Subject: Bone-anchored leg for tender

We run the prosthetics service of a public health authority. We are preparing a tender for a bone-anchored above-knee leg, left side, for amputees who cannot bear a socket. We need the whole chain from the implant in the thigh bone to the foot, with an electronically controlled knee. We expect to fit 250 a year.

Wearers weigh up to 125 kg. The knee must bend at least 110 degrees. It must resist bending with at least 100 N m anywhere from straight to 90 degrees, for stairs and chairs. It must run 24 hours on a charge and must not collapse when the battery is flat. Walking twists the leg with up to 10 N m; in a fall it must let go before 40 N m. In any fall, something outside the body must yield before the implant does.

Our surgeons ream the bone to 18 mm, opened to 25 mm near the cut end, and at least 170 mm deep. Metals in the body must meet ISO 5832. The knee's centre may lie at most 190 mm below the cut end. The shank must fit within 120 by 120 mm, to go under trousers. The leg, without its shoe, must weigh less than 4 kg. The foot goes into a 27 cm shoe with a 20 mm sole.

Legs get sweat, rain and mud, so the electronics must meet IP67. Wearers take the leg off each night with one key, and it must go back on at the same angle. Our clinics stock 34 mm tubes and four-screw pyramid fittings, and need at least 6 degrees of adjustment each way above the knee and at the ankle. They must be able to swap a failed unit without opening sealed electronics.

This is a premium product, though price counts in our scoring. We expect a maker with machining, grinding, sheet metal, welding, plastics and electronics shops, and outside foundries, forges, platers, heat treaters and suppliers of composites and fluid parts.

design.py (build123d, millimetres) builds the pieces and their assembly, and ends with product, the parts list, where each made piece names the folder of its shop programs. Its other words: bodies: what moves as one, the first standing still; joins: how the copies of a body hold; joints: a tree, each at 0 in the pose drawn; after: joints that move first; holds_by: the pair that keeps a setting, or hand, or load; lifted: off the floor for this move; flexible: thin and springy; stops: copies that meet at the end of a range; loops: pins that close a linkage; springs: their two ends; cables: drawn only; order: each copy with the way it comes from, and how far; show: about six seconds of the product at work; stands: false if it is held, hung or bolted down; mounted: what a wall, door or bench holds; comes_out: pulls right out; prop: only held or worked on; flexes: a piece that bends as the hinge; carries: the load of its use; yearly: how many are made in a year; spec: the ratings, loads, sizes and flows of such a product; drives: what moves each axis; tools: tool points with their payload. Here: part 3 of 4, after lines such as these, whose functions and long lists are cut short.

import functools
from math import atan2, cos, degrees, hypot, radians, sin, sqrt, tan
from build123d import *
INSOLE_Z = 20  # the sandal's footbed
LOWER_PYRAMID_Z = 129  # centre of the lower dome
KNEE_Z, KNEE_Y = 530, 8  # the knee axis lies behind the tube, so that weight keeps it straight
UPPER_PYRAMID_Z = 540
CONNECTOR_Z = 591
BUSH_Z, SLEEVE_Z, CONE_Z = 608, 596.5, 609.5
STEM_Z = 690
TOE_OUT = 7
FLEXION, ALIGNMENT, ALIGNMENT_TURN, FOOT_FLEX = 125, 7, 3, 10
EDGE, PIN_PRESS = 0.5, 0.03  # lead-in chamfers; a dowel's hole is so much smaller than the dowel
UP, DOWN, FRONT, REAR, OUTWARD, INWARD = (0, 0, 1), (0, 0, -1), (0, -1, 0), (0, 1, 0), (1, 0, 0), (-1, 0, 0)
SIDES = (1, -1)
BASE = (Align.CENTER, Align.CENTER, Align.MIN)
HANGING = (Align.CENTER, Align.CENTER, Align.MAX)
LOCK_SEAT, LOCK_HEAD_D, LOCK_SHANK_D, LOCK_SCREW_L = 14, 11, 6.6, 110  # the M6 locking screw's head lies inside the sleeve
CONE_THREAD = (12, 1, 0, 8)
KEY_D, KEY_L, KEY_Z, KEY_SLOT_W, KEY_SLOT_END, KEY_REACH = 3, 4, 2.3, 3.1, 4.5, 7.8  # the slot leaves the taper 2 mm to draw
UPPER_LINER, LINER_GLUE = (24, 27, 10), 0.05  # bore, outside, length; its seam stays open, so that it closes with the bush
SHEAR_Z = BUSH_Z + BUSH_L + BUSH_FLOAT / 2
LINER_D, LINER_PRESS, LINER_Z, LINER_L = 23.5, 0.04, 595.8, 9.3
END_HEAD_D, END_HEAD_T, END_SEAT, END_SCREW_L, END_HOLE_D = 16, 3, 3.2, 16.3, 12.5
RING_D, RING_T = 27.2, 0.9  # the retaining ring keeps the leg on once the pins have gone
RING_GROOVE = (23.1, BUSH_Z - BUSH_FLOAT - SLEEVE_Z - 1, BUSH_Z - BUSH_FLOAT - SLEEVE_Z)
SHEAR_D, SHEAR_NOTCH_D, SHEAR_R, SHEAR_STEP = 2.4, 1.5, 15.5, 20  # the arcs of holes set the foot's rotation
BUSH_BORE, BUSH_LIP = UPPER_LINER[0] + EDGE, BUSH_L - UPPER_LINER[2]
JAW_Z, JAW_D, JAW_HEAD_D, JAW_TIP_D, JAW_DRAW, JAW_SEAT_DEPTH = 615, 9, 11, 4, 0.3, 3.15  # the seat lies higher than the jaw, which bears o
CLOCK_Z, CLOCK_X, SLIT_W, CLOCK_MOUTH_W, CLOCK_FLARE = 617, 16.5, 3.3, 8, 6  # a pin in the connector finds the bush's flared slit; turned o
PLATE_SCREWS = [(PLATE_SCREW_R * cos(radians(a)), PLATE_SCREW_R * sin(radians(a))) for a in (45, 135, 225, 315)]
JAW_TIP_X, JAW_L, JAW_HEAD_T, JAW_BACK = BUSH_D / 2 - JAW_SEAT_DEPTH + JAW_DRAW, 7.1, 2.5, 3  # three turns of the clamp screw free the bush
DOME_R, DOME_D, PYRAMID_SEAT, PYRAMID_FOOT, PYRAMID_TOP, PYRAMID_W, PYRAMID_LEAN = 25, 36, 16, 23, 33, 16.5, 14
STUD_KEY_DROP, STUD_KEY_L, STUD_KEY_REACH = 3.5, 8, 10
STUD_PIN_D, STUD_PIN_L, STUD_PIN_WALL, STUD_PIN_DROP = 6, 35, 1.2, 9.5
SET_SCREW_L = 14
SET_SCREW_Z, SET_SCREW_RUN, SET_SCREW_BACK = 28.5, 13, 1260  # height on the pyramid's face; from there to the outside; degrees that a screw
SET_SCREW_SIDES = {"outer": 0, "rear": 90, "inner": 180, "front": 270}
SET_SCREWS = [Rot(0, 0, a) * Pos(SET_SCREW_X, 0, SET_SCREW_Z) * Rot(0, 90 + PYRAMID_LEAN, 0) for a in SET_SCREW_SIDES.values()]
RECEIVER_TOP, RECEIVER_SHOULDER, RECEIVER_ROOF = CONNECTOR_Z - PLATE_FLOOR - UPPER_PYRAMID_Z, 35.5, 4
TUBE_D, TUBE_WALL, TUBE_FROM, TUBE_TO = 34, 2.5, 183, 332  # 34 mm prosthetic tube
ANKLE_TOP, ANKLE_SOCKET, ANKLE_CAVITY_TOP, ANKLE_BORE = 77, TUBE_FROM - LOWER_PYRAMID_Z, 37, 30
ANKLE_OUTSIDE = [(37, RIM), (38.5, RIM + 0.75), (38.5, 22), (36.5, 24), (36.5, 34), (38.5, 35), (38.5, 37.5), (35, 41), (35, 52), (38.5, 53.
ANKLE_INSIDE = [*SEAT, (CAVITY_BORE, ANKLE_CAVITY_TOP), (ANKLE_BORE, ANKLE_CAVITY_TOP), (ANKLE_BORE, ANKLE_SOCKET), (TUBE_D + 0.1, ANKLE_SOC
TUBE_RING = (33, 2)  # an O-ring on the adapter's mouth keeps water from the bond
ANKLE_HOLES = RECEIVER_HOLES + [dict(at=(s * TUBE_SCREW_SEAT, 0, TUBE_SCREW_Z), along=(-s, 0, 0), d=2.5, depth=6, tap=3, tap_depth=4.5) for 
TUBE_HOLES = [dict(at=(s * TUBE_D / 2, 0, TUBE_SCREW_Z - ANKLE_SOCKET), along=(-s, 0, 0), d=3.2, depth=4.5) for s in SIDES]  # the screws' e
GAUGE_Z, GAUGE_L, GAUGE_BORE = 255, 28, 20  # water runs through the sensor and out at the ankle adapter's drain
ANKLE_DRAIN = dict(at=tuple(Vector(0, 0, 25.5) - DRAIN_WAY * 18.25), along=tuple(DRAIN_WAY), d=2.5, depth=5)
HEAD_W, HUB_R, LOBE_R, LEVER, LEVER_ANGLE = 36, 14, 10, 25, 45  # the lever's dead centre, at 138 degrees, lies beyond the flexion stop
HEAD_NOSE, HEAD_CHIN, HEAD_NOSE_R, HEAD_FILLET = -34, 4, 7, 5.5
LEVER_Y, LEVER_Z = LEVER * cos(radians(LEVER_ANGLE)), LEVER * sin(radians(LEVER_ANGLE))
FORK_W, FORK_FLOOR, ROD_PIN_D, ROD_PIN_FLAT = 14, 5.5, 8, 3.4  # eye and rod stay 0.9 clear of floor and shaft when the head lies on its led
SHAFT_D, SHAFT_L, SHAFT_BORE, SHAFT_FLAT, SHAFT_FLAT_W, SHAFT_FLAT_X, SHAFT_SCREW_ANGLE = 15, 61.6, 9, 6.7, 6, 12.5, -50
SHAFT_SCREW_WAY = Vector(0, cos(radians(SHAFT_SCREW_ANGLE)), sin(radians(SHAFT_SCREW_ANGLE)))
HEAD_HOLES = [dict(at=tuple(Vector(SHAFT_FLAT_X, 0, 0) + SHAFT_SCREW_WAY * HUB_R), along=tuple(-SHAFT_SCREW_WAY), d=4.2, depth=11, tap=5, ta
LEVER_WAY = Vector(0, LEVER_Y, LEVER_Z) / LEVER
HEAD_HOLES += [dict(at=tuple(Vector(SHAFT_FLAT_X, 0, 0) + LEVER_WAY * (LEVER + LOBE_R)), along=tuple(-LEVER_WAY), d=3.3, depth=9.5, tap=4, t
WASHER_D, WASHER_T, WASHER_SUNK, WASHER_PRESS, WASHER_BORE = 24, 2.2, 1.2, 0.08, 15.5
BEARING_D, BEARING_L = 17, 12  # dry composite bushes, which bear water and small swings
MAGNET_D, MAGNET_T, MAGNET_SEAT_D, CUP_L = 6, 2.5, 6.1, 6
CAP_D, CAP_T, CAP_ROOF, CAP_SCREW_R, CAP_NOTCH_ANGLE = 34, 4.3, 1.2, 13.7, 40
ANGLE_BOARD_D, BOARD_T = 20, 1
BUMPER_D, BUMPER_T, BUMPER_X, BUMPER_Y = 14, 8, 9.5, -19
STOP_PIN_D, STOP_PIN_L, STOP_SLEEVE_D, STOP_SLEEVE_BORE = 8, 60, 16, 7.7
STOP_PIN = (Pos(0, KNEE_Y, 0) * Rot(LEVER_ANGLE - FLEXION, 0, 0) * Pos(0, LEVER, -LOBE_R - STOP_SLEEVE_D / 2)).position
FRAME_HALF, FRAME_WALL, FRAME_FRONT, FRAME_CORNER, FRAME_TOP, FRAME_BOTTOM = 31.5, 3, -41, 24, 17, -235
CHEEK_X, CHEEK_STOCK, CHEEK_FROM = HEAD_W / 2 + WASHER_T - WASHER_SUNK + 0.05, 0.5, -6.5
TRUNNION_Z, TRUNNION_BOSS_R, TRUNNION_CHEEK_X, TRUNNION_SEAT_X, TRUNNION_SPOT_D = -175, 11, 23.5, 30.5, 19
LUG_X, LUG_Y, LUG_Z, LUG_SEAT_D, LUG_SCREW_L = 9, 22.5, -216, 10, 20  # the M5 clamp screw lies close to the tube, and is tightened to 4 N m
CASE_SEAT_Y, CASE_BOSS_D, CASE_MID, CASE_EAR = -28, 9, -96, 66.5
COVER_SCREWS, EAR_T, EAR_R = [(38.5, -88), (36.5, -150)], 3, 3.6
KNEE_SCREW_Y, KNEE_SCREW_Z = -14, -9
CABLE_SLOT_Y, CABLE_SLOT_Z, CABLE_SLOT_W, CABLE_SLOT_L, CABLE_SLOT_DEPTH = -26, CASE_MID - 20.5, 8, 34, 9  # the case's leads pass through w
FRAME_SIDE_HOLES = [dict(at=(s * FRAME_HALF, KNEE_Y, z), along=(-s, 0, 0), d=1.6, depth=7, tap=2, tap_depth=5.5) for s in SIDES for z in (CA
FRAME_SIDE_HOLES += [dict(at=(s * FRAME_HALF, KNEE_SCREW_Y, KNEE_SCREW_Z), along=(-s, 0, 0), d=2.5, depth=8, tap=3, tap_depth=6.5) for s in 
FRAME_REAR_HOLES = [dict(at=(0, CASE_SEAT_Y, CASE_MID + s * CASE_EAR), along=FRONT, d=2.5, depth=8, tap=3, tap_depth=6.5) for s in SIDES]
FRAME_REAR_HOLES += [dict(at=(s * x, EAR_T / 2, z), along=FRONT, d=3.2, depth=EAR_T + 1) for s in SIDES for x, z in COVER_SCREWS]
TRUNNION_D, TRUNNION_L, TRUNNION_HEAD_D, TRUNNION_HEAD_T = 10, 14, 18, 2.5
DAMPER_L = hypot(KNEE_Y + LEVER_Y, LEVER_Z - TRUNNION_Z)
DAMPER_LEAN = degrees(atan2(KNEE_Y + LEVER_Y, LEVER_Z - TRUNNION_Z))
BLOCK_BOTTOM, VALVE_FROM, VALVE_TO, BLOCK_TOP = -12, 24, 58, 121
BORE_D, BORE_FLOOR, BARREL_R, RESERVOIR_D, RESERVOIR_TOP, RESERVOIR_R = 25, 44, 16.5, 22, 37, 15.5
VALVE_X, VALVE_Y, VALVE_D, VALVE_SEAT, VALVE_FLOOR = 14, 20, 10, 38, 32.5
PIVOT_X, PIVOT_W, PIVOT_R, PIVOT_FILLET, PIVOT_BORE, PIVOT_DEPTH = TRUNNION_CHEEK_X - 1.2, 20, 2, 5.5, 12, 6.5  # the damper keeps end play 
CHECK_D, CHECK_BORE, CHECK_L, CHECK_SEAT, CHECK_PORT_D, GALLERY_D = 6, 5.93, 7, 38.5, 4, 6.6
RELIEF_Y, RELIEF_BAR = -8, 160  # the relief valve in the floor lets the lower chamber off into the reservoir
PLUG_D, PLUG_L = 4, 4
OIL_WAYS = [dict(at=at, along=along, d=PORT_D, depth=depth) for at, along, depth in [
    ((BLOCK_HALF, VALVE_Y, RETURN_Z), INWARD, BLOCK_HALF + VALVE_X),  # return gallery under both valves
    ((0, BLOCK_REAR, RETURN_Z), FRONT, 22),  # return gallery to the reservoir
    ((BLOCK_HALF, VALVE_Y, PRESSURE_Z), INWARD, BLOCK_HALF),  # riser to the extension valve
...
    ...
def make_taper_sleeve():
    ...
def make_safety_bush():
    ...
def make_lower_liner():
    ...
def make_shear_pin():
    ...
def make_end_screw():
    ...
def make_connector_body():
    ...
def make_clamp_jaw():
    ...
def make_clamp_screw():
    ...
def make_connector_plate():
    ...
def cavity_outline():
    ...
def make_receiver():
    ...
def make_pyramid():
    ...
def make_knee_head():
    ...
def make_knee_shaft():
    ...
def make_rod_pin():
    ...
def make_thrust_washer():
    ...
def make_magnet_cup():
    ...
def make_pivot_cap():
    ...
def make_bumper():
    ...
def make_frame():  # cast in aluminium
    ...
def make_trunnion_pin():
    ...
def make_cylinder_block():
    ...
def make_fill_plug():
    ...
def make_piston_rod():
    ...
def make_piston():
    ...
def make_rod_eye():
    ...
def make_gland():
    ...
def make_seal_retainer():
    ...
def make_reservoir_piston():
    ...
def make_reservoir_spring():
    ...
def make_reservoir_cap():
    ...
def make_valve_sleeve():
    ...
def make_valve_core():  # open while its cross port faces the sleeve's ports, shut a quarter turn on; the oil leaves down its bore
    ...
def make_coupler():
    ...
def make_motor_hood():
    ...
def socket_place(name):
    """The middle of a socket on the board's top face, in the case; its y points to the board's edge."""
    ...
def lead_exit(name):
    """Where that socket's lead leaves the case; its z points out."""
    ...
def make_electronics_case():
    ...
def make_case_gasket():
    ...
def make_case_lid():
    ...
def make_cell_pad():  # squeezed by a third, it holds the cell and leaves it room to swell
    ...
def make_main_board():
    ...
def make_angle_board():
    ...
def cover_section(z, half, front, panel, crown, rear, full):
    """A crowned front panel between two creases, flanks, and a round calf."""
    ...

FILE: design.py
@functools.cache
def cover_body(wall=0):
    """The outside of all three covers, or with a wall the room in them."""
    parts = []
    for rows, count in [(COVER_ROWS, 34), (BROW_ROWS, 9)]:
        rows = [(z, half - wall, front + wall, panel - 0.65 * wall, crown - 0.2 * wall, rear - wall, full) for z, half, front, panel, crown, rear, full in flowing(rows, count)]
        parts.append(Solid.make_loft([cover_section(*row) for row in rows]))
    with BuildPart() as body:
        add(parts)
        if wall:
            split(bisect_by=Plane.XY.offset(BROW_ROWS[-1][0] - wall), keep=Keep.BOTTOM)
            split(bisect_by=Plane.XY.offset(COVER_ROWS[0][0] + wall))
    return body.part


@functools.cache
def cover_shell():
    with BuildPart() as shell:
        add(cover_body())
        add(cover_body(COVER_WALL), mode=Mode.SUBTRACT)
        with BuildSketch(Plane.XZ.offset(-COVER_WIDEST - 5)):  # the thigh folds into this opening
            with Locations((0, OPENING_BOTTOM)):
                RectangleRounded(2 * OPENING_HALF, 200, OPENING_R, align=(Align.CENTER, Align.MIN))
        extrude(amount=-60, mode=Mode.SUBTRACT)
        with BuildSketch(Plane.XY.offset(FRAME_TOP + 3)):  # the head's slot
            with Locations((0, OPENING_FRONT)):
                RectangleRounded(HEAD_SLOT_W, 100, 3, align=(Align.CENTER, Align.MIN))
        extrude(amount=20, mode=Mode.SUBTRACT)
        with Locations((0, 0, COVER_ROWS[0][0])):
            Cylinder(TUBE_D / 2 + 0.5, 10, mode=Mode.SUBTRACT)
    return shell.part


def inside_cover(sketch, way):
    """Bosses that run from a sketch into the cover's wall."""
    with BuildPart() as bosses:
        extrude(sketch, 60, dir=way)
        add(cover_body(COVER_WALL / 2), mode=Mode.INTERSECT)
    return bosses.part


def cover_screw_spots(y, d):
    with BuildSketch(Plane.XZ.offset(-y)) as spots:
        with Locations(*[(s * x, z) for s in SIDES for x, z in COVER_SCREWS]):
            Circle(d / 2)
    return spots.sketch


def make_knee_cover():
    with BuildPart() as hub_caps:
        with Locations(Plane((0, KNEE_Y, 0), z_dir=OUTWARD)):
            Cylinder(HUB_CAP_D / 2, 2 * HUB_CAP_X)
        chamfer(hub_caps.edges().filter_by(GeomType.CIRCLE), HUB_CAP_EDGE)
        add(cover_body(COVER_WALL / 2), mode=Mode.SUBTRACT)
    with BuildPart() as groove:
        with Locations((0, 0, WAIST_GROOVE_Z)):
            Box(120, 120, WAIST_GROOVE_W)
        add(cover_body(WAIST_GROOVE_DEPTH), mode=Mode.SUBTRACT)
    with BuildPart() as cover:
        add(cover_shell())
        split(bisect_by=Plane.XY.offset(COVER_SEAM + COVER_GAP / 2))
        add(hub_caps.part)
        add(groove.part, mode=Mode.SUBTRACT)
        with Locations(*both_sides(HUB_CAP_X, KNEE_Y)):
            Hole(DIMPLE_D / 2, DIMPLE_DEPTH)
        with BuildSketch(Plane.XZ.offset(COVER_GAP - FRAME_FRONT), mode=Mode.PRIVATE) as ribs:
            with Locations(*[(s * KNEE_RIB_X, (KNEE_RIB_FROM + KNEE_RIB_TO) / 2) for s in SIDES]):
                Rectangle(KNEE_RIB_W, KNEE_RIB_TO - KNEE_RIB_FROM)
        add(inside_cover(ribs.sketch, FRONT))
        for s in SIDES:
            seat = Plane((s * FRAME_HALF, KNEE_SCREW_Y, KNEE_SCREW_Z), z_dir=(s, 0, 0))
            with BuildSketch(seat, mode=Mode.PRIVATE) as pad:
                Circle(4.5)
            add(inside_cover(pad.sketch, seat.z_dir))
            with Locations(seat.offset(10)):
                CounterBoreHole(1.7, 3.1, 7, 11)
    return cover.part


def panel_seams():
    crease = [(panel, z) for z, _, _, panel, *_ in flowing(COVER_ROWS, 34) if COVER_ROWS[2][0] < z < COVER_ROWS[-2][0]]
    with BuildPart() as seams:
        with BuildSketch(Plane.XZ):
            with BuildLine():
                inner, outer = (Spline(*[(x + s * PANEL_SEAM_W / 2, z) for x, z in crease]) for s in SIDES)
                for end in (0, 1):
                    Line(inner @ end, outer @ end)
            make_face()
            mirror(about=Plane.YZ)
        extrude(amount=60, dir=FRONT)
        add(cover_body(PANEL_SEAM_DEPTH), mode=Mode.SUBTRACT)
    return seams.part


def make_shin_cover():
    with BuildPart() as cover:
        add(cover_shell())
        split(bisect_by=Plane.XY.offset(COVER_SEAM - COVER_GAP / 2), keep=Keep.BOTTOM)
        split(bisect_by=Plane.XZ.offset(COVER_GAP / 2))
        add(panel_seams(), mode=Mode.SUBTRACT)
        add(inside_cover(cover_screw_spots(-EAR_T / 2, COVER_BOSS_D), FRONT))
        extrude(cover_screw_spots(-EAR_T / 2, COVER_PILOT_D), 11, dir=FRONT, mode=Mode.SUBTRACT)
    return cover.part


def make_calf_cover():
    with BuildPart() as cover:
        add(cover_shell())
        split(bisect_by=Plane.XY.offset(COVER_SEAM - COVER_GAP / 2), keep=Keep.BOTTOM)
        split(bisect_by=Plane.XZ.offset(-COVER_GAP / 2), keep=Keep.BOTTOM)
        add(inside_cover(cover_screw_spots(EAR_T / 2, COVER_BOSS_D + 1), REAR))
        extrude(cover_screw_spots(EAR_T / 2, 3.3), 5, dir=REAR, mode=Mode.SUBTRACT)
        extrude(cover_screw_spots(EAR_T / 2 + 3, COVER_WELL_D), 60, dir=REAR, mode=Mode.SUBTRACT)
        with BuildSketch(Plane.XZ.offset(-TUBE_D / 2 - 5)):
            with Locations(*[(0, z) for z in CALF_VENTS]):
                RectangleRounded(CALF_VENT_W, CALF_VENT_H, CALF_VENT_R)
        extrude(amount=-60, mode=Mode.SUBTRACT)
        seat = Plane((0, CHARGE_Y, CHARGE_Z), z_dir=REAR)
        with BuildSketch(seat.offset(-5), mode=Mode.PRIVATE) as pad:
            Circle(CHARGE_D / 2 + 3)
        add(inside_cover(pad.sketch, REAR))
        with Locations(seat.offset(9)):
            CounterBoreHole(CHARGE_D / 2 + 0.1, CHARGE_D / 2 + 1.3, 10, 20)
    return cover.part


# ================================================================ tube and foot
def make_tube():
    with BuildPart() as tube:
        Cylinder(TUBE_D / 2, TUBE_TO - TUBE_FROM, align=BASE)
        Hole(TUBE_D / 2 - TUBE_WALL)
        drill(*TUBE_HOLES)
    return tube.part


def make_ankle_adapter():
    with BuildPart() as adapter:
        revolve(half_section(ANKLE_OUTSIDE), Axis.Z)
        revolve(half_section(ANKLE_INSIDE), Axis.Z, mode=Mode.SUBTRACT)
        extrude(cavity_outline(), ANKLE_CAVITY_TOP, mode=Mode.SUBTRACT)
        drill(*ANKLE_HOLES, ANKLE_DRAIN)
    return adapter.part


def adapter_outline():
    with BuildSketch() as outline:
        half = [(ADAPTER_FACE, ADAPTER_FRONT), (ADAPTER_HALF, ADAPTER_FLANK), (ADAPTER_HALF, ADAPTER_REAR)]
        Polygon(*half, *[(-x, y) for x, y in reversed(half)], align=None)
        fillet(outline.vertices(), ADAPTER_R)
    return outline.sketch


def make_foot_adapter():
    with BuildPart() as adapter:
        extrude(Pos(0, 0, ADAPTER_TOP) * adapter_outline(), ADAPTER_TOP - ADAPTER_BOTTOM, dir=DOWN)
        with Locations((0, LEAF_Y, LEAF_TOP)):  # the leaf stands under this shoulder
            Box(2 * LEAF_W, ADAPTER_REAR, LEAF_TOP, align=(Align.CENTER, Align.MIN, Align.MAX), mode=Mode.SUBTRACT)
        split(bisect_by=Plane((0, ADAPTER_FRONT, ADAPTER_BOTTOM + ADAPTER_CHIN), z_dir=(0, 1, 1)))
        fillet(adapter.edges().group_by(Axis.Z)[0].sort_by(Axis.Y)[-1], ADAPTER_ROLL)  # the leaf bends over this edge
        stud_hole(0, ADAPTER_TOP, ADAPTER_HALF)
        drill(*ADAPTER_HOLES)
    return adapter.part


def leaf_upright():
    """Seen from the front: x across, y up."""
    with BuildSketch() as outline:
        Polygon((-LEAF_W / 2, LEAF_BEND_Z), (LEAF_W / 2, LEAF_BEND_Z), (LEAF_TOP_W / 2, LEAF_TOP), (-LEAF_TOP_W / 2, LEAF_TOP), align=None)
        with Locations(*[(s * FOOT_BOLT_X, FOOT_BOLT_Z) for s in SIDES]):
            Circle(FOOT_BOLT_HOLE / 2, mode=Mode.SUBTRACT)
    return outline.sketch


def leaf_sole():
    """Seen from above; the slit lets the two toes roll on uneven ground."""
    with BuildSketch() as outline:
        Polygon((-LEAF_TOE_W / 2, LEAF_TOE_Y), (LEAF_TOE_W / 2, LEAF_TOE_Y), (LEAF_W / 2, LEAF_BEND_Y), (-LEAF_W / 2, LEAF_BEND_Y), align=None)
        fillet(outline.vertices().group_by(Axis.Y)[0], TOE_R)
        with Locations((0, LEAF_TOE_Y)):
            Rectangle(TOE_SLIT_W, 2 * TOE_SLIT_L, mode=Mode.SUBTRACT)
        with Locations((0, LEAF_TOE_Y + TOE_SLIT_L)):
            Circle(TOE_HOLE_D / 2, mode=Mode.SUBTRACT)
        with Locations(*[(s * HEEL_BOLT_X, HEEL_BOLT_Y) for s in SIDES]):
            Circle(HEEL_BOLT_HOLE / 2, mode=Mode.SUBTRACT)
    return outline.sketch


TOE_PLANE = Plane(Pos(0, LEAF_TAPER_Y, HEEL_TOP + LEAF_T) * Rot(LEAF_TAPER, 0, 0))  # the toes' upper face


def make_forefoot_spring():
    with BuildPart() as leaf:
        extrude(Plane.XZ.offset(-LEAF_Y) * leaf_upright(), LEAF_ROOT_T, dir=REAR)
        with BuildSketch(Plane.YZ):
            with BuildLine():
                inner, outer = CenterArc((LEAF_BEND_Y, LEAF_BEND_Z), LEAF_R, -90, 90), CenterArc((LEAF_BACK_Y, LEAF_BEND_Z), LEAF_R + LEAF_T, -90, 90)
                Polyline(inner @ 0, (LEAF_BEND_Y, HEEL_TOP), outer @ 0)
                Line(inner @ 1, outer @ 1)
            make_face()
        extrude(amount=LEAF_W / 2, both=True)
        extrude(Pos(0, 0, HEEL_TOP) * leaf_sole(), LEAF_T, dir=UP)
        with Locations(TOE_PLANE):
            Box(2 * LEAF_W, -LEAF_TOE_Y, LEAF_T, align=(Align.CENTER, Align.MAX, Align.MIN), mode=Mode.SUBTRACT)
    return leaf.part


def heel_outline(grow=0):
    with BuildSketch() as outline:
        Polygon((-HEEL_FRONT_W / 2, HEEL_FROM), (HEEL_FRONT_W / 2, HEEL_FROM), (HEEL_W / 2, HEEL_TO), (-HEEL_W / 2, HEEL_TO), align=None)
        fillet(outline.vertices().group_by(Axis.Y)[-1], HEEL_R)
        fillet(outline.vertices().group_by(Axis.Y)[0], HEEL_FRONT_R)
        if grow:
            offset(amount=grow)
    return outline.sketch


def make_heel_spring():
    with BuildPart() as heel:
        extrude(heel_outline(), HEEL_T, dir=UP)
        drill(*HEEL_HOLES)
    return heel.part


def make_heel_wedge():
    with BuildPart() as wedge:
        with BuildSketch(Plane.YZ):
            Polygon((WEDGE_FROM, HEEL_TOP), (WEDGE_TO, HEEL_TOP), (WEDGE_TO, LEAF_BEND_Z), (WEDGE_FROM, LEAF_BEND_Z), align=None)
            with Locations((LEAF_BACK_Y, LEAF_BEND_Z)):
                Circle(LEAF_R + LEAF_T, mode=Mode.SUBTRACT)
        extrude(amount=WEDGE_W / 2, both=True)
    return wedge.part


def toe_pad_outline():
    with BuildSketch() as outline:
        RectangleRounded(TOE_PAD_W, TOE_PAD_L, TOE_PAD_R)
    return outline.sketch


def make_toe_pad():
    with BuildPart() as pad:
        extrude(toe_pad_outline(), HEEL_T)
    return pad.part


def foot_section(y, inner, outer, bottom, top):
    x = (inner + outer) / 2
    a, b, c, d = (outer, y, SHELL_WIDEST), (x, y, top), (inner, y, SHELL_WIDEST), (x, y, bottom)
    return Wire([quarter(a, (outer, y, top), b, 0.62), quarter(b, (inner, y, top), c, 0.62), quarter(c, (inner, y, bottom), d, 0.85), quarter(d, (outer, y, bottom), a, 0.85)])


def foot_body(rows, wall=0):
    """A foot's outside, or with a wall the room in it."""
    rows = flowing(rows, 40)
    if wall > 0:
        rows = [(row[0] - wall * (row[0] > 45) * (row[0] - 45) / (rows[0][0] - 45), *[row[i] + (1 if i % 2 else -1) * wall * (1 if row[0] > 45 else stretch(rows, k, i)) for i in range(1, 5)]) for k, row in enumerate(rows)]
        rows = [row for row in rows if row[3] < SHELL_WIDEST - 1.5 and row[4] > SHELL_WIDEST + 1.5 and row[2] - row[1] > 3]
    elif wall:
        rows = [(y, inner + wall, outer - wall, bottom + wall, top - wall) for y, inner, outer, bottom, top in rows]
    return Solid.make_loft([foot_section(*row) for row in rows])


RIM_PLANE = Plane(Pos(0, 0, SHELL_RIM) * Rot(-SHELL_RIM_SLOPE, 0, 0))


@functools.cache
def shell_blank():
    with BuildPart() as blank:
        add(foot_body(SHELL_ROWS))
        split(bisect_by=Plane.XY.offset(INSOLE_Z))
        split(bisect_by=RIM_PLANE, keep=Keep.BOTTOM)
    return blank.part


def shell_mouth():
    with BuildSketch() as mouth:
        with Locations((0, SHELL_MOUTH_Y)):
            RectangleRounded(SHELL_MOUTH_W, SHELL_MOUTH_L, SHELL_MOUTH_W / 2 - 1)
    return mouth.sketch


def heel_slot():
    """A wall round the heel spring's end, with a lip that slopes to let it in."""
    top = HEEL_TOP + HEEL_LIP_H
    with BuildPart() as slot:
        extrude(Pos(0, 0, INSOLE_Z) * heel_outline(SHELL_WALL), top - INSOLE_Z, dir=UP)
        extrude(Pos(0, 0, INSOLE_Z) * heel_outline(), HEEL_TOP - INSOLE_Z, dir=UP, mode=Mode.SUBTRACT)
        loft([Pos(0, 0, z) * heel_outline(grow) for z, grow in [(HEEL_TOP, -HEEL_LIP), (HEEL_TOP + HEEL_LIP_T, -HEEL_LIP), (top, 0)]], ruled=True, mode=Mode.SUBTRACT)
        split(bisect_by=Plane((0, HEEL_SLOT_FROM, 0), z_dir=REAR))
    return slot.part


@functools.cache
def shell_room():
    with BuildPart() as room:
        add(foot_body(SHELL_ROWS, SHELL_WALL))
        split(bisect_by=Plane.XY.offset(SHELL_FLOOR))
        split(bisect_by=RIM_PLANE.offset(-SHELL_WALL), keep=Keep.BOTTOM)
        extrude(RIM_PLANE.offset(-SHELL_WALL - 1) * shell_mouth(), 20)
        add(heel_slot(), mode=Mode.SUBTRACT)
        with Locations(*[(x, y, INSOLE_Z) for x, y in SOLE_DRAINS]):
            Cylinder(SOLE_DRAIN_D / 2, SHELL_WALL, align=BASE)
        for s in SIDES:
            with BuildSketch(Plane(TOE_PLANE.origin + (s * TOE_PAD_X, 0, 0), x_dir=TOE_PLANE.y_dir, z_dir=OUTWARD)):
                front, rear = TOE_RIB_FROM - LEAF_TAPER_Y, TOE_RIB_TO - LEAF_TAPER_Y
                Polygon((front - TOE_RIB_LEAD, 0), (rear, 0), (rear + 2 * TOE_RIB_LEAD, 2 * TOE_RIB_LEAD), (front - TOE_RIB_LEAD, 2 * TOE_RIB_LEAD), align=None)
            extrude(amount=SHELL_WALL / 2, both=True, mode=Mode.SUBTRACT)
    return room.part


def make_foot_shell():
    with BuildPart() as shell:
        add(shell_blank())
        add(shell_room(), mode=Mode.SUBTRACT)
    return shell.part


def raised_on_sandal(sketch, height):
    with BuildPart() as raised:
        extrude(sketch, 120, dir=UP)
        add(foot_body(SANDAL_ROWS, -height), mode=Mode.INTERSECT)
    return raised.part


def make_sandal():
    above = Plane.XY.offset(SHELL_WIDEST + 4)
    with BuildSketch(Plane.XY.offset(SANDAL_WELT + 2)) as straps:
        with Locations(*[(0, y) for y in SANDAL_STRAPS]):
            Rectangle(120, SANDAL_STRAP_W)
        with Locations((SANDAL_MIDDLE, 0)):
            Rectangle(SANDAL_TONGUE_W, 400, mode=Mode.SUBTRACT)
    with BuildSketch(above) as tongue:
        with Locations((SANDAL_MIDDLE, (SANDAL_TOE_CAP + SANDAL_LOOPS[0][0]) / 2)):
            Rectangle(SANDAL_STRAP_W - 5, SANDAL_LOOPS[0][0] - SANDAL_TOE_CAP + 2)
        with Locations((0, SANDAL_TOE_CAP)):
            RectangleRounded(SANDAL_TOE_CAP_W, SANDAL_TOE_CAP_W, 20, align=(Align.CENTER, Align.MAX))
    with BuildSketch(above) as lace:
        for y, across, along in SANDAL_LOOPS:
            with Locations((SANDAL_MIDDLE, y)):
                SlotOverall(across - 2, along)
                SlotOverall(across - 7, along - 5, mode=Mode.SUBTRACT)
    with BuildPart() as welt:
        add(foot_body(SANDAL_ROWS, -SANDAL_STRAP))
        split(bisect_by=Plane.XY.offset(SANDAL_WELT), keep=Keep.BOTTOM)
    with BuildPart() as room:
        add(foot_body(SANDAL_ROWS, SANDAL_WALL))
        split(bisect_by=Plane.XY.offset(INSOLE_Z))
    with BuildPart() as sandal:
        add(foot_body(SANDAL_ROWS))
        for trim in (welt.part, raised_on_sandal(straps.sketch, SANDAL_STRAP), raised_on_sandal(tongue.sketch, SANDAL_STRAP), raised_on_sandal(lace.sketch, SANDAL_LACE)):
            add(trim)
        split(bisect_by=Plane.XY)
        add(room.part, mode=Mode.SUBTRACT)
        with BuildSketch(Plane.YZ) as collar:
            Polygon(*SANDAL_COLLAR[::-1], align=None)
            fillet(corners(collar, *SANDAL_COLLAR[1:5]), 20)
        extrude(amount=60, both=True, mode=Mode.SUBTRACT)
        for s in SIDES:
            with BuildSketch(Plane.YZ.offset(SANDAL_MIDDLE + s * (SANDAL_TONGUE_W / 2 + 6))):
                for y, z, length, width, slant in SANDAL_WINDOWS:
                    with Locations((y, z)):
                        SlotOverall(length, width, slant)
            extrude(amount=s * 40, mode=Mode.SUBTRACT)
    return sandal.part


# ================================================================ bought parts
def make_cap_screw(d, length):  # ISO 4762
    head, key = {3: (5.5, 2.5), 5: (8.5, 4), 6: (10, 5), 8: (13, 6)}[d]
    with BuildPart() as screw:
        revolve(half_section([(0.8 * d, -length), (d, 0.1 * d - length), (d, 0), (head, 0), (head, 0.9 * d), (head - 0.2 * d, d)]), Axis.Z)
        hex_socket(key, d, 0.55 * d)
    return screw.part


def make_button_screw(d, length):  # ISO 7380
    with BuildPart() as screw:
        revolve(half_section([(0.8 * d, -length), (d, 0.1 * d - length), (d, 0), (1.9 * d, 0), (1.9 * d, 0.08 * d), (0.8 * d, 0.55 * d, d)]), Axis.Z)
        hex_socket(0.62 * d, 0.55 * d, 0.35 * d)
    return screw.part


def make_countersunk_screw(d, length):  # ISO 10642
    with BuildPart() as screw:
        revolve(half_section([(0.8 * d, -length), (d, 0.1 * d - length), (d, -0.62 * d), (2.24 * d, 0)]), Axis.Z)
        hex_socket(0.65 * d, 0, 0.4 * d)
    return screw.part


def make_set_screw(d, length):  # ISO 4026
    with BuildPart() as screw:
        revolve(half_section([(d - 2 * min(0.12 * d, 0.6), -length), (d, min(0.12 * d, 0.6) - length), (d, 0)]), Axis.Z)
        hex_socket(d / 2, 0, 0.39 * length)
    return screw.part


def make_tapping_screw(d, length):
    with BuildPart() as screw:
        revolve(half_section([(0.2 * d, -length), (d, 0.8 * d - length), (d, 0), (1.9 * d, 0), (1.9 * d, 0.45 * d), (1.25 * d, 0.83 * d)]), Axis.Z)
        with Locations((0, 0, 0.83 * d)):
            for turn in (0, 90):
                Box(d, 0.22 * d, d, rotation=(0, 0, turn), mode=Mode.SUBTRACT)
    return screw.part


def make_lock_nut(d, flats):  # ISO 7040
    with BuildPart() as nut:
        with BuildSketch():
            RegularPolygon(flats / 2, 6, major_radius=False)
        extrude(amount=0.87 * d)
        Cylinder(0.47 * flats, d + 1, align=BASE)
        Hole(d / 2)
    return nut.part


def make_ring(bore, d, length):  # washers, bushes, seals and magnets
    with BuildPart() as ring:
        Cylinder(d / 2, length, align=BASE)
        if bore:
            Hole(bore / 2)
    return ring.part


def make_split_ring(bore, d, length):
    with BuildPart() as ring:
        add(make_ring(bore, d, length))
        Box(d, d / 20, length, align=(Align.MIN, Align.CENTER, Align.MIN), mode=Mode.SUBTRACT)
    return ring.part


def make_dowel(d, length):  # ISO 2338
    with BuildPart() as dowel:
        Cylinder(d / 2, length, align=BASE)
        chamfer(dowel.edges().filter_by(GeomType.CIRCLE), d / 10)
    return dowel.part


def make_spring_pin(d, length, wall):  # ISO 8752, as it sits in its hole
    with BuildPart() as pin:
        revolve(half_section([(d - wall, 0), (d, wall), (d, length - wall), (d - wall, length)]), Axis.Z)
        Hole(d / 2 - wall)
        Box(d, 0.12 * d, length, align=(Align.MIN, Align.CENTER, Align.MIN), mode=Mode.SUBTRACT)
    return pin.part


def make_o_ring(bore, cord):
    with BuildPart() as ring:
        Torus((bore + cord) / 2, cord / 2)
    return ring.part


def make_flanged_bush():
    with BuildPart() as bush:
        revolve(half_section([(PIVOT_BORE - 0.4, -6), (PIVOT_BORE, -5.4), (PIVOT_BORE, 0), (18, 0), (18, 1)]), Axis.Z)
        Hole(TRUNNION_D / 2)
    return bush.part


def make_expander_plug():
    with BuildPart() as plug:
        revolve(half_section([(PLUG_D - 0.6, -PLUG_L), (PLUG_D, 0.2 - PLUG_L), (PLUG_D, 0)]), Axis.Z)
        Cylinder(0.35 * PLUG_D, PLUG_L / 2, align=HANGING, mode=Mode.SUBTRACT)
        with Locations((0, 0, -0.45 * PLUG_L)):
            Sphere(0.38 * PLUG_D)
    return plug.part


def make_rod_seal():
    r, w = ROD_D / 2, (SEAL_D - ROD_D) / 2
    with BuildPart() as seal:
        with BuildSketch(Plane.XZ):
            Polygon(*[(r + f * w, h * SEAL_H) for f, h in [(0.5, 0.55), (0.3, 1), (0.12, 1), (0, 0.82), (0.05, 0.4), (0.05, 0), (0.95, 0), (0.95, 0.4), (1, 0.82), (0.88, 1), (0.7, 1)]], align=None)
        revolve(axis=Axis.Z)
    return seal.part


def make_check_valve():  # lets oil up; drawn shut, with its ball on the seat
    with BuildPart() as valve:
        revolve(half_section([(CHECK_D - 1, 0), (CHECK_D, 0.7), (CHECK_D, CHECK_L)]), Axis.Z)
        with Locations((0, 0, CHECK_L)):
            CounterBoreHole(1.2, 2.2, 4.5)
        with Locations((0, 0, CHECK_L - 3.5)):
            Sphere(1.7)
    return valve.part


def make_relief_valve():  # lets oil down; drawn shut, with its ball on the seat
    with BuildPart() as valve:
        revolve(half_section([(CHECK_D - 1, 0), (CHECK_D, 0.7), (CHECK_D, CHECK_L)]), Axis.Z)
        with Locations(Plane((0, 0, 0), z_dir=DOWN)):
            CounterBoreHole(0.6, 1.8, 5.5)
        with Locations((0, 0, 4.8)):
            Sphere(1)
    return valve.part


def make_gas_valve():  # its seal lies under its head; drawn shut
    with BuildPart() as valve:
        revolve(half_section([(GAS_THREAD[0] - 1.2, GAS_THREAD[2]), (GAS_THREAD[0], GAS_THREAD[2] + 0.6), (GAS_THREAD[0], 0), (GAS_HEAD_D, 0), (GAS_HEAD_D, GAS_HEAD_T - EDGE), (GAS_HEAD_D - 1, GAS_HEAD_T)]), Axis.Z)
        hex_socket(3, GAS_HEAD_T, 2.5)
    return valve.part


def make_thermistor():
    with BuildPart() as probe:
        with BuildSketch():
            RegularPolygon(THERMISTOR_FLATS / 2, 6, major_radius=False)
        extrude(amount=THERMISTOR_H / 2)
        Cylinder(THERMISTOR_THREAD[0] / 2, -THERMISTOR_THREAD[2], align=HANGING)
        Cylinder(THERMISTOR_FLATS / 2 - 0.75, THERMISTOR_H, align=BASE)
    return probe.part


def make_gear_motor():
    with BuildPart() as motor:
        Cylinder(MOTOR_D / 2, MOTOR_L, align=BASE)
        for z in (15, 31):  # gearhead, motor, encoder
            revolve(groove_section(MOTOR_D - 0.6, z - 0.2, z + 0.2), Axis.Z, mode=Mode.SUBTRACT)
        Cylinder(TANG_D / 2, 5, align=BASE, mode=Mode.SUBTRACT)
    return motor.part


def make_gear_motor_shaft():
    with BuildPart() as shaft:
        with Locations((0, 0, -MOTOR_SHAFT_L)):
            Cylinder(TANG_D / 2 - 0.01, MOTOR_SHAFT_L + 5, align=BASE)
        with Locations((0, TANG_FLAT + TANG_D / 2, -1)):
            Box(TANG_D, TANG_D, MOTOR_SHAFT_L, align=HANGING, mode=Mode.SUBTRACT)
    return shaft.part


def make_cell():
    with BuildPart() as cell:
        Box(CELL_W, CELL_L - CELL_BOARD, CELL_T, align=(Align.CENTER, Align.MAX, Align.MIN))
        fillet(cell.edges().filter_by(Axis.Y), 0.3 * CELL_T)
        with Locations((0, CELL_BOARD - CELL_L, CELL_T / 2)):  # the protection board under its tape
            Box(CELL_W - 1.5, CELL_BOARD, 0.8 * CELL_T, align=(Align.CENTER, Align.MAX, Align.CENTER))
    return cell.part


def make_socket(poles):  # with its keyed plug in it
    with BuildPart() as socket:
        Box(poles + 2, SOCKET_DEEP, SOCKET_H, align=BASE)
        Box(poles + 1, SOCKET_DEEP - 0.6, SOCKET_H + PLUG_OUT, align=BASE)
    return socket.part


def make_reserve_capacitor():
    with BuildPart() as capacitor:
        Box(RESERVE_W, RESERVE_L, RESERVE_T, align=HANGING)
    return capacitor.part


def make_lead_socket():
    with BuildPart() as socket:
        revolve(half_section([(JOINER_D / 2, -JOINER_L), (JOINER_D, 3 - JOINER_L), (JOINER_D, 0)]), Axis.Z)
        Cylinder(JOINER_THREAD[0] / 2, 1 - JOINER_THREAD[2], align=HANGING, mode=Mode.SUBTRACT)
    return socket.part

def make_lead_plug():
    with BuildPart() as plug:
        revolve(half_section([(JOINER_THREAD[0], JOINER_THREAD[2]), (JOINER_THREAD[0], 0), (JOINER_D, 0), (JOINER_D, JOINER_L - 3), (JOINER_D / 2, JOINER_L)]), Axis.Z)
    return plug.part


def make_lead_clip():  # its x points away from the face that it sticks to
    with BuildPart() as clip:
        with BuildSketch():
            Circle(JOINER_D / 2 + CLIP_T)
            with Locations((FRAME_HALF - JOINER_X, 0)):
                Rectangle(2 * CLIP_T, CLIP_W, align=(Align.MIN, Align.CENTER))
            Circle(JOINER_D / 2, mode=Mode.SUBTRACT)
            Rectangle(JOINER_D, CLIP_MOUTH, align=(Align.MIN, Align.CENTER), mode=Mode.SUBTRACT)
        extrude(amount=CLIP_W / 2, both=True)
    return clip.part


def make_motor_boot():
    bore, top = CARTRIDGE_CUP_D - 0.2, MOTOR_SEAT + MOTOR_L
    with BuildPart() as boot:
        revolve(half_section([(bore + 2 * BOOT_WALL, BOOT_FROM), (bore + 2 * BOOT_WALL, top), (bore + 2 * BOOT_WALL - 2 * BOOT_ROOF, top + BOOT_ROOF, BOOT_ROOF)]), Axis.Z)
        revolve(half_section([(bore, BOOT_FROM), (bore, top), (LEAD_D, top), (LEAD_D, top + BOOT_ROOF)]), Axis.Z, mode=Mode.SUBTRACT)
    return boot.part


def make_charge_socket():
    with BuildPart() as socket:
        revolve(half_section([(CHARGE_D, -CHARGE_L), (CHARGE_D, -1), (CHARGE_D + 2, -1), (CHARGE_D + 2, 0)]), Axis.Z)
        revolve(groove_section(3, -0.4, 0, rim=6), Axis.Z, mode=Mode.SUBTRACT)
    return socket.part


def make_load_sensor():
    with BuildPart() as sensor:
        Cylinder(TUBE_D / 2 - TUBE_WALL - 0.05, GAUGE_L, align=BASE)
        Hole(GAUGE_BORE / 2)
    return sensor.part


# ================================================================ places
def facing(at, way):
    return Plane(at, z_dir=way).location


SHANK, HEAD = Pos(0, 0, KNEE_Z), Pos(0, KNEE_Y, KNEE_Z)
UPPER = Pos(0, 0, UPPER_PYRAMID_Z)
FOOT = Rot(0, 0, TOE_OUT)
LOWER = FOOT * Pos(0, 0, LOWER_PYRAMID_Z)
DAMPER = SHANK * Pos(0, 0, TRUNNION_Z) * Rot(-DAMPER_LEAN, 0, 0)
GLAND, FILL = DAMPER * Pos(0, 0, BLOCK_TOP), DAMPER * Pos(0, VALVE_Y, BLOCK_TOP)
SLEEVES = [DAMPER * Pos(-s * VALVE_X, VALVE_Y, VALVE_SEAT) * Rot(0, 0, -VALVE_TURN / 2) for s in SIDES]  # flexion, extension; their windows face the rear
CORES = [SLEEVES[0] * Rot(0, 0, VALVE_TURN), SLEEVES[1]]  # standing: flexion shut, extension open
CASE = SHANK * Plane((0, CASE_Y, CASE_MID), x_dir=INWARD, z_dir=REAR).location
SHAFT = HEAD * Plane((0, 0, 0), x_dir=SHAFT_SCREW_WAY, z_dir=OUTWARD).location
CAPS = [HEAD * Plane((s * FRAME_HALF, 0, 0), x_dir=(0, s, 0), z_dir=(s, 0, 0)).location for s in SIDES]
JAW = facing((-JAW_TIP_X, 0, JAW_Z), INWARD)
HEEL = FOOT * Pos(0, 0, SHELL_FLOOR)
FOOT_BOLTS = [FOOT * facing((s * FOOT_BOLT_X, LEAF_Y + LEAF_ROOT_T, FOOT_BOLT_Z), REAR) for s in SIDES]
ROD_PIN = HEAD * Plane((0, LEVER_Y, LEVER_Z), x_dir=LEVER_WAY, z_dir=OUTWARD).location
PISTON, BASE_CAP = DAMPER * Pos(0, 0, PISTON_TOP), DAMPER * Pos(0, 0, BLOCK_BOTTOM)
JOINERS = {name: SHANK * Plane((side * JOINER_X, JOINER_Y, CASE_MID + y), x_dir=(side, 0, 0), z_dir=REAR).location for name, (side, y) in LEADS.items()}


def mouth(hole, sunk=0):
    """A screw's place at the mouth of a hole."""
    return facing(Vector(hole["at"]) + Vector(hole["along"]) * sunk, -Vector(hole["along"]))


def middle(groove):
    return Pos(0, 0, (groove[1] + groove[2]) / 2)


if __name__ == "__main__":
    pyramid, shear_pin, trunnion_pin, pivot_cap, thrust_washer, bumper, toe_pad = make_pyramid(), make_shear_pin(), make_trunnion_pin(), make_pivot_cap(), make_thrust_washer(), make_bumper(), make_toe_pad()
    valve_sleeve, valve_core, coupler = make_valve_sleeve(), make_valve_core(), make_coupler()
    assembly = Compound(children=[
        Pos(0, 0, STEM_Z) * make_stem(),  # Stem-1
        Pos(0, 0, CONE_Z) * make_double_cone(),  # Double cone-1
        Pos(0, 0, CONE_Z + LOCK_SEAT) * Rot(180, 0, 0) * make_cap_screw(6, LOCK_SCREW_L),  # Locking screw-1
        Pos(0, 0, SLEEVE_Z) * make_taper_sleeve(),  # Taper sleeve-1
        facing((0, KEY_REACH, CONE_Z + KEY_Z), REAR) * make_dowel(KEY_D, KEY_L),  # Key pin-1
        Pos(0, 0, BUSH_Z) * make_safety_bush(),  # Safety bush-1
        Pos(0, 0, BUSH_Z + BUSH_LIP) * make_split_ring(*UPPER_LINER),  # Upper liner-1
        Pos(0, 0, SLEEVE_Z + RING_GROOVE[2] - RING_T) * make_split_ring(RING_GROOVE[0], RING_D, RING_T),  # Retaining ring-1
        *[Pos(0, s * SHEAR_R, SHEAR_Z) * shear_pin for s in SIDES],  # Shear pin
        Pos(0, 0, SLEEVE_Z + END_SEAT) * make_end_screw(),  # End screw-1
        Pos(0, 0, CONNECTOR_Z) * make_connector_body(),  # Connector body-1
        Pos(0, 0, LINER_Z) * make_lower_liner(),  # Lower liner-1
        facing((CLOCK_X, 0, CLOCK_Z), OUTWARD) * make_dowel(KEY_D, KEY_L),  # Clock pin-1
        JAW * make_clamp_jaw(),  # Clamp jaw-1
        JAW * Pos(0, 0, JAW_L) * make_clamp_screw(),  # Clamp screw-1
        Pos(0, 0, CONNECTOR_Z) * make_connector_plate(),  # Connector plate-1
        *[UPPER * facing((x, y, RECEIVER_TOP - RECEIVER_ROOF), DOWN) * make_cap_screw(5, 12) for x, y in PLATE_SCREWS],  # Plate screw
        UPPER * make_receiver(),  # Receiver-1
        *[UPPER * place * Pos(0, 0, SET_SCREW_L) * make_set_screw(8, SET_SCREW_L) for place in SET_SCREWS],  # Upper set screw
        UPPER * pyramid,  # Pyramid-1
        *[place * facing((STUD_KEY_REACH, 0, PYRAMID_SEAT - STUD_KEY_DROP), OUTWARD) * make_dowel(KEY_D, STUD_KEY_L) for place in (UPPER, LOWER)],  # Pyramid key
        *[place * Plane((-STUD_PIN_L / 2, 0, PYRAMID_SEAT - STUD_PIN_DROP), x_dir=UP, z_dir=OUTWARD).location * make_spring_pin(STUD_PIN_D, STUD_PIN_L, STUD_PIN_WALL) for place in (UPPER, LOWER)],  # Pyramid pin
        HEAD * make_knee_head(),  # Knee head-1
        SHAFT * make_knee_shaft(),  # Knee shaft-1
        HEAD * mouth(HEAD_HOLES[0], HUB_R - SHAFT_FLAT - 6) * make_set_screw(5, 6),  # Shaft screw-1
        *[HEAD * facing((s * (HEAD_W / 2 - WASHER_SUNK), 0, 0), (s, 0, 0)) * thrust_washer for s in SIDES],  # Thrust washer
        SHAFT * Pos(0, 0, SHAFT_L / 2) * make_magnet_cup(),  # Magnet cup-1
        SHAFT * Pos(0, 0, SHAFT_L / 2 - MAGNET_T) * make_ring(0, MAGNET_D, MAGNET_T),  # Magnet-1
        ROD_PIN * make_rod_pin(),  # Rod pin-1
        HEAD * mouth(HEAD_HOLES[1], LOBE_R - ROD_PIN_FLAT - 6) * make_set_screw(4, 6),  # Rod pin screw-1
        SHANK * make_frame(),  # Frame-1
        *[HEAD * facing((s * (CHEEK_X + 0.2), 0, 0), (s, 0, 0)) * make_ring(SHAFT_D, BEARING_D, BEARING_L) for s in SIDES],  # Knee bush
        *[place * pivot_cap for place in CAPS],  # Pivot cap
        *[SHANK * mouth(hole, -CAP_T) * make_countersunk_screw(2, 8) for hole in FRAME_SIDE_HOLES[:4]],  # Cap screw
        CAPS[0] * Pos(0, 0, CAP_T - CAP_ROOF) * Rot(0, 180, 0) * make_angle_board(),  # Angle board-1
        *[SHANK * Pos(s * BUMPER_X, BUMPER_Y, HEAD_CHIN - BUMPER_T) * bumper for s in SIDES],  # Bumper
        SHANK * facing(STOP_PIN - Vector(STOP_PIN_L / 2, 0, 0), OUTWARD) * make_dowel(STOP_PIN_D, STOP_PIN_L),  # Stop pin-1
        SHANK * facing(STOP_PIN - Vector(CHEEK_X - CHEEK_STOCK, 0, 0), OUTWARD) * make_ring(STOP_SLEEVE_BORE, STOP_SLEEVE_D, 2 * (CHEEK_X - CHEEK_STOCK)),  # Stop sleeve-1
        *[SHANK * facing((s * TRUNNION_SEAT_X, 0, TRUNNION_Z), (s, 0, 0)) * trunnion_pin for s in SIDES],  # Trunnion pin
        SHANK * facing((LUG_X, LUG_Y, LUG_Z), OUTWARD) * make_cap_screw(5, LUG_SCREW_L),  # Tube clamp screw-1
        DAMPER * make_cylinder_block(),  # Cylinder block-1
        *[DAMPER * facing((s * PIVOT_X, 0, 0), (s, 0, 0)) * make_flanged_bush() for s in SIDES],  # Trunnion bush
        *[DAMPER * Pos(0, y, CHECK_SEAT) * make_check_valve() for y in (0, VALVE_Y)],  # Check valve
        DAMPER * Pos(0, RELIEF_Y, CHECK_SEAT) * make_relief_valve(),  # Relief valve-1
        *[DAMPER * mouth(hole) * make_expander_plug() for hole in OIL_WAYS],  # Port plug
        FILL * make_fill_plug(),  # Fill plug-1
        FILL * middle(FILL_GROOVES[0]) * make_o_ring(5, 1),  # Fill O-ring-1
        GLAND * make_gland(),  # Gland-1
        GLAND * middle(GLAND_GROOVES[0]) * make_o_ring(22, 2),  # Gland O-ring-1
        GLAND * Pos(0, 0, SEAL_SEAT) * Rot(180, 0, 0) * make_rod_seal(),  # Rod seal-1
        GLAND * Pos(0, 0, -GLAND_L) * make_seal_retainer(),  # Seal retainer-1
        GLAND * Pos(0, 0, SEAL_SEAT + 1.5) * make_ring(ROD_D, GUIDE_D, GUIDE_L),  # Rod guide-1
        GLAND * Pos(0, 0, GLAND_HEAD_T - WIPER_H) * make_ring(ROD_D, WIPER_D, WIPER_H),  # Wiper-1
        PISTON * make_piston_rod(),  # Piston rod-1
        PISTON * make_piston(),  # Piston-1
        PISTON * middle(PISTON_GROOVE) * make_o_ring(17, 2.62),  # Piston O-ring-1
        PISTON * middle(PISTON_GROOVE) * Pos(0, 0, -GLIDE_W / 2) * make_ring(GLIDE_BORE, BORE_D, GLIDE_W),  # Glide ring-1
        PISTON * Pos(0, 0, BAND_GROOVE[1]) * make_split_ring(BAND_GROOVE[0], BORE_D - 0.04, BAND_GROOVE[2] - BAND_GROOVE[1]),  # Guide band-1
        DAMPER * Pos(0, 0, DAMPER_L) * make_rod_eye(),  # Rod eye-1
        DAMPER * facing((-EYE_W / 2, 0, DAMPER_L), OUTWARD) * make_ring(ROD_PIN_D, EYE_BORE, EYE_W),  # Eye bush-1
        DAMPER * Pos(0, 0, FLOAT_TOP) * make_reservoir_piston(),  # Reservoir piston-1
        DAMPER * Pos(0, 0, FLOAT_TOP) * middle(FLOAT_GROOVE) * make_o_ring(18, 2),  # Reservoir O-ring-1
        DAMPER * Pos(0, 0, SPRING_FROM) * make_reservoir_spring(),  # Reservoir spring-1
        BASE_CAP * make_reservoir_cap(),  # Reservoir cap-1
        BASE_CAP * middle(BASE_CAP_GROOVE) * make_o_ring(18, 2),  # Cap O-ring-1
        BASE_CAP * facing((0, 0, -BASE_CAP_HEAD_T), DOWN) * make_gas_valve(),  # Gas valve-1
        DAMPER * mouth(THERMISTOR_HOLE) * make_thermistor(),  # Thermistor-1
        *[place * valve_sleeve for place in SLEEVES],  # Valve sleeve
        *[place * middle(CARTRIDGE_SEAL) * make_o_ring(8.5, 1) for place in SLEEVES],  # Sleeve O-ring
        *[place * valve_core for place in CORES],  # Valve core
        *[place * middle(CORE_GROOVE) * make_o_ring(3.1, 1) for place in CORES],  # Core O-ring
        *[place * Pos(0, 0, COUPLER_FROM) * coupler for place in CORES],  # Coupler
        *[place * Pos(0, 0, COUPLER_FROM + COUPLER_L) * make_ring(2.7, 6, 0.5) for place in CORES],  # Core washer
        *[place * facing((0, TANG_FLAT + 3, COUPLER_FROM + COUPLER_SCREWS[1]), REAR) * make_set_screw(2, 3) for place in CORES],  # Coupler screw
        *[place * facing((0, TANG_FLAT + STOP_SCREW_L, WINDOW_Z), REAR) * make_set_screw(STOP_SCREW_D, STOP_SCREW_L) for place in CORES],  # Stop screw
        *[place * mouth(CARTRIDGE_HOLES[1]) * make_set_screw(2, 2) for place in SLEEVES],  # Motor screw
        *[place * make_motor_boot() for place in SLEEVES],  # Motor boot
        *[place * Pos(0, 0, MOTOR_SEAT) * make_gear_motor() for place in SLEEVES],  # Valve motor
        *[place * Pos(0, 0, MOTOR_SEAT) * make_gear_motor_shaft() for place in CORES],  # Valve motor shaft
        DAMPER * make_motor_hood(),  # Motor hood-1
        *[DAMPER * mouth(hole, -HOOD_WALL) * make_button_screw(2.5, 5) for hole in HOOD_HOLES],  # Hood screw
        CASE * make_electronics_case(),  # Electronics case-1
        CASE * Pos(0, MAIN_Y, MAIN_Z) * make_main_board(),  # Main board-1
        *[CASE * Pos(x, MAIN_Y + y, MAIN_Z + BOARD_T) * make_tapping_screw(2.2, 6.5) for x, y in MAIN_SCREWS],  # Board screw
        *[CASE * socket_place(name) * make_socket(7) for name in SOCKETS if SOCKETS[name][3] == 7],  # Motor socket
        *[CASE * socket_place(name) * make_socket(4) for name in SOCKETS if SOCKETS[name][3] == 4],  # Small socket
        CASE * socket_place("cell") * make_socket(3),  # Cell socket-1
        CASE * socket_place("charge") * make_socket(2),  # Inlet socket-1
        CASE * Pos(0, MAIN_Y + RESERVE_Y, MAIN_Z) * make_reserve_capacitor(),  # Reserve capacitor-1
        *[CASE * lead_exit(name) * Pos(0, 0, -2.5) * make_ring(LEAD_D, LEAD_SEAL_D, 2.5) for name in LEADS],  # Lead seal
        *[place * Pos(0, 0, CLIP_Y - JOINER_Y) * make_lead_clip() for place in JOINERS.values()],  # Lead clip
        *[place * make_lead_socket() for name, place in JOINERS.items() if name != "charge"],  # Lead socket
        *[place * make_lead_plug() for name, place in JOINERS.items() if name != "charge"],  # Lead plug
        JOINERS["charge"] * make_lead_socket(),  # Charge lead socket-1
        JOINERS["charge"] * make_lead_plug(),  # Charge lead plug-1
        CASE * Pos(0, CELL_END, CASE_FLOOR) * make_cell(),  # Cell-1
        CASE * Pos(0, CELL_END - (CELL_L - CELL_BOARD) / 2, LID_Z - PAD_T) * make_cell_pad(),  # Cell pad-1
        CASE * Pos(BUZZER[0], MAIN_Y + BUZZER[1], LID_Z + LID_T) * make_ring(0, MEMBRANE_D, MEMBRANE_T),  # Vent membrane-1
        CASE * Pos(0, 0, CASE_H) * make_case_gasket(),  # Case gasket-1
        CASE * Pos(0, 0, LID_Z) * make_case_lid(),  # Case lid-1
        *[CASE * Pos(x, y, LID_Z + LID_T) * make_tapping_screw(2.2, 9.5) for x, y in LID_SCREWS],  # Lid screw
        *[SHANK * mouth(hole, -CASE_EAR_T) * make_button_screw(3, 8) for hole in FRAME_REAR_HOLES[:2]],  # Case screw
        SHANK * make_knee_cover(),  # Knee cover-1
        *[SHANK * mouth(hole, -3) * make_button_screw(3, 8) for hole in FRAME_SIDE_HOLES[4:]],  # Knee cover screw
        SHANK * make_shin_cover(),  # Shin cover-1
        SHANK * make_calf_cover(),  # Calf cover-1
        *[SHANK * mouth(hole, -3) * make_tapping_screw(2.9, 16) for hole in FRAME_REAR_HOLES[2:]],  # Cover screw
        SHANK * facing((0, CHARGE_Y, CHARGE_Z), REAR) * make_charge_socket(),  # Charge socket-1
        FOOT * Pos(0, 0, TUBE_FROM) * make_tube(),  # Tube-1
        Pos(0, 0, GAUGE_Z) * make_load_sensor(),  # Load sensor-1
        LOWER * make_ankle_adapter(),  # Ankle adapter-1
        LOWER * Pos(0, 0, ANKLE_TOP + TUBE_RING[1] / 2) * make_o_ring(*TUBE_RING),  # Tube ring-1
        *[LOWER * mouth(hole) * make_cap_screw(3, 6) for hole in ANKLE_HOLES[4:]],  # Tube screw
        *[LOWER * place * Pos(0, 0, SET_SCREW_L) * make_set_screw(8, SET_SCREW_L) for place in SET_SCREWS],  # Lower set screw
        LOWER * pyramid,  # Pyramid-2
        FOOT * make_foot_adapter(),  # Foot adapter-1
        FOOT * make_forefoot_spring(),  # Forefoot spring-1
        *[place * make_ring(8.4, 16, FOOT_WASHER_T) for place in FOOT_BOLTS],  # Foot washer
        *[place * Pos(0, 0, FOOT_WASHER_T) * make_cap_screw(8, 25) for place in FOOT_BOLTS],  # Foot bolt
        HEEL * make_heel_spring(),  # Heel spring-1
        *[HEEL * mouth(hole, 0.03) * make_countersunk_screw(6, 25) for hole in HEEL_HOLES],  # Heel bolt
        *[HEEL * Pos(s * HEEL_BOLT_X, HEEL_BOLT_Y, HEEL_T + LEAF_T) * make_ring(6.4, 12, FOOT_WASHER_T) for s in SIDES],  # Heel washer
        *[HEEL * Pos(s * HEEL_BOLT_X, HEEL_BOLT_Y, HEEL_T + LEAF_T + FOOT_WASHER_T) * make_lock_nut(6, 10) for s in SIDES],  # Heel nut
        FOOT * make_heel_wedge(),  # Heel wedge-1
        *[HEEL * Pos(s * TOE_PAD_X, TOE_PAD_Y, 0) * toe_pad for s in SIDES],  # Toe pad
        FOOT * make_foot_shell(),  # Foot shell-1
        FOOT * make_sandal(),  # Sandal-1
    ])


# ================================================================ product
def made(name, material, finish, *threads, **more):
    return name, {"folder": name.lower().replace(" ", "_"), "material": material, "finish": finish, **({"threads": list(threads)} if threads else {}), **more}


def male(d, pitch, z0, z1):
    return {"male": True, "d": d, "pitch": pitch, "from": [0, 0, z0], "to": [0, 0, z1]}


def female(d, pitch, z0, z1, place=Pos()):
    return {"male": False, "d": d, "pitch": pitch, "from": point(place, z=z0), "to": point(place, z=z1)}


def point(place, x=0, y=0, z=0):
    return [round(v, 3) for v in (place * Pos(x, y, z)).position]


def way(place, x=0, y=0, z=1):
    return [round(v, 5) for v in (place * Pos(x, y, z)).position - place.position]


def copies(name, count):
    return [f"{name}-{k + 1}" for k in range(count)]


def put(names, source=None, travel=30, **more):
    step = {"put": [names] if isinstance(names, str) else names, **more}
    return {**step, "from": list(source), "travel": travel} if source else step


def each(name, sources, travel=30, first=1):
    return [put(f"{name}-{first + k}", source, travel) for k, source in enumerate(sources)]


def set_screw_joints(level, place, on, pyramid):
    """Four screws lock a pyramid; with them backed off it tilts both ways."""
    # At a tilt, the screws on the side that it leaves run in by up to 3.6 mm; the range gives only the backing off
    return [{"name": f"{level} {side} screw", "type": "screw", "pitch": 1.25, "on": on, "moves": f"{level} {side} screw", "at": point(place * screw), "axis": way(place * screw), "range": [0, SET_SCREW_BACK],
             "holds_by": [f"{level.title()} set screw-{k + 1}", pyramid]} for k, (side, screw) in enumerate(zip(SET_SCREW_SIDES, SET_SCREWS))]


def alignment_joint(level, place, on, moves, pyramid):
    return {"name": f"{level} alignment", "type": "ball", "on": on, "moves": moves, "at": point(place), "axis": UP, "range": {"tilt": [-ALIGNMENT, ALIGNMENT], "lean": [-ALIGNMENT, ALIGNMENT], "turn": [-ALIGNMENT_TURN, ALIGNMENT_TURN]},
            "after": {f"{level} {side} screw": SET_SCREW_BACK for side in SET_SCREW_SIDES}, "holds_by": [f"{level.title()} set screw-1", pyramid], "lifted": True}


def on_shank(x, y, z, heading):
    return ["shank", point(SHANK, x, y, z), heading]


def cores(name):
    """A lead's bare cores inside the case, side by side, from the top of its plug to its seal."""
    plug, seal = socket_place(name) * Pos(0, 0, SOCKET_H + PLUG_OUT), lead_exit(name)
    start, end, along = plug.position, seal.position, 1 if seal.position.Y > plug.position.Y else -1
    lane = 7.5 if end.X > 0 else -7.5
    return [["shank", point(CASE * plug), REAR], ["shank", point(CASE, (start.X + 3 * lane) / 4, start.Y + 2 * along, LID_Z - 0.5), way(CASE, 0, along, 0)],
            ["shank", point(CASE, lane, end.Y - 3 * along, LEAD_Z + 2.5), way(CASE, 0, along, -0.5)], ["shank", point(CASE * seal), way(CASE * seal)]]


def case_lead(name):
    """From its seal through the frame's slot to its socket on the flank."""
    seal, side = CASE * lead_exit(name), LEADS[name][0]
    return [["shank", point(seal), way(seal)], on_shank(side * (JOINER_X - 9), CABLE_SLOT_Y, CASE_MID + LEADS[name][1], way(seal)), ["shank", point(JOINERS[name], z=-JOINER_L), REAR]]


def lead_from(name):
    return ["shank", point(JOINERS[name], z=JOINER_L), REAR]


def motor_lead(name):
    s, top = LEADS[name][0], VALVE_SEAT + MOTOR_SEAT + MOTOR_L
    return [lead_from(name), on_shank(s * 31, 30, -92, UP), ["damper", point(DAMPER, s * 27, 9, top - 2), way(DAMPER, -s * 0.2, -0.2, 1)], ["damper", point(DAMPER, s * 18, 9.5, top + 10), way(DAMPER, -s * 0.7, 0.7, 0.1)],
            ["damper", point(DAMPER, s * VALVE_X, VALVE_Y, top + BOOT_ROOF + 1), way(DAMPER, z=-1)], ["damper", point(DAMPER, s * VALVE_X, VALVE_Y, top), way(DAMPER, z=-1)]]


ALONG_ROD, AGAINST_ROD, BEHIND_DAMPER = way(DAMPER), way(DAMPER, z=-1), way(DAMPER, 0, 1, 0)
ACROSS = [OUTWARD, INWARD]
TITANIUM = "titanium grade 2"  # yields at 275 MPa
TEMPERED = "stainless steel 420"  # where it is not hardened, from bar that is sold tempered to 800 MPa
STAINLESS, LIGHT, STRONG = "stainless steel 316", "aluminium 6061-T6", "aluminium 7075-T6"
BLACK, DARK = "#222325 plastic", "#3a3b3e anodised aluminium"
GEAR_MOTOR = "planetary gear motor 10 mm with encoder, 3 V 0.3 A, 64:1, 150 rpm, 0.03 N m"
BUSH_STRIP, CARBON = "stainless steel 316 strip with bronze and PTFE lining", "carbon fibre and epoxy laminate"

NOTCH_WAY = Vector(0, -sin(radians(CAP_NOTCH_ANGLE)), -cos(radians(CAP_NOTCH_ANGLE)))
CAP_LEAD = HEAD * Pos(FRAME_HALF + 1.1, 0, 0)
BOARD_SOCKETS = [*copies("Motor socket", 2), *copies("Small socket", 2), "Cell socket-1", "Inlet socket-1"]
LEAD_SOCKETS, LEAD_PLUGS = ([*copies(f"Lead {kind}", 4), f"Charge lead {kind}-1"] for kind in ("socket", "plug"))

product = {
    "name": "Bone-anchored above-knee prosthesis with a processor-controlled hydraulic knee",
    "yearly": 250,
    "pieces": dict([
        made("Stem", "titanium alloy Ti-6Al-4V", "#8b8c8e titanium"),  # ISO 5832-3, yields at 780 MPa; before it is packed, a coater blasts it and sprays it with porous titanium from collar to fins; that layer isn't drawn
        # Cold-drawn implant bar, ISO 5832-1, which yields at 690 MPa, left bare
        made("Double cone", STAINLESS, "stainless steel", female(*CONE_THREAD)),
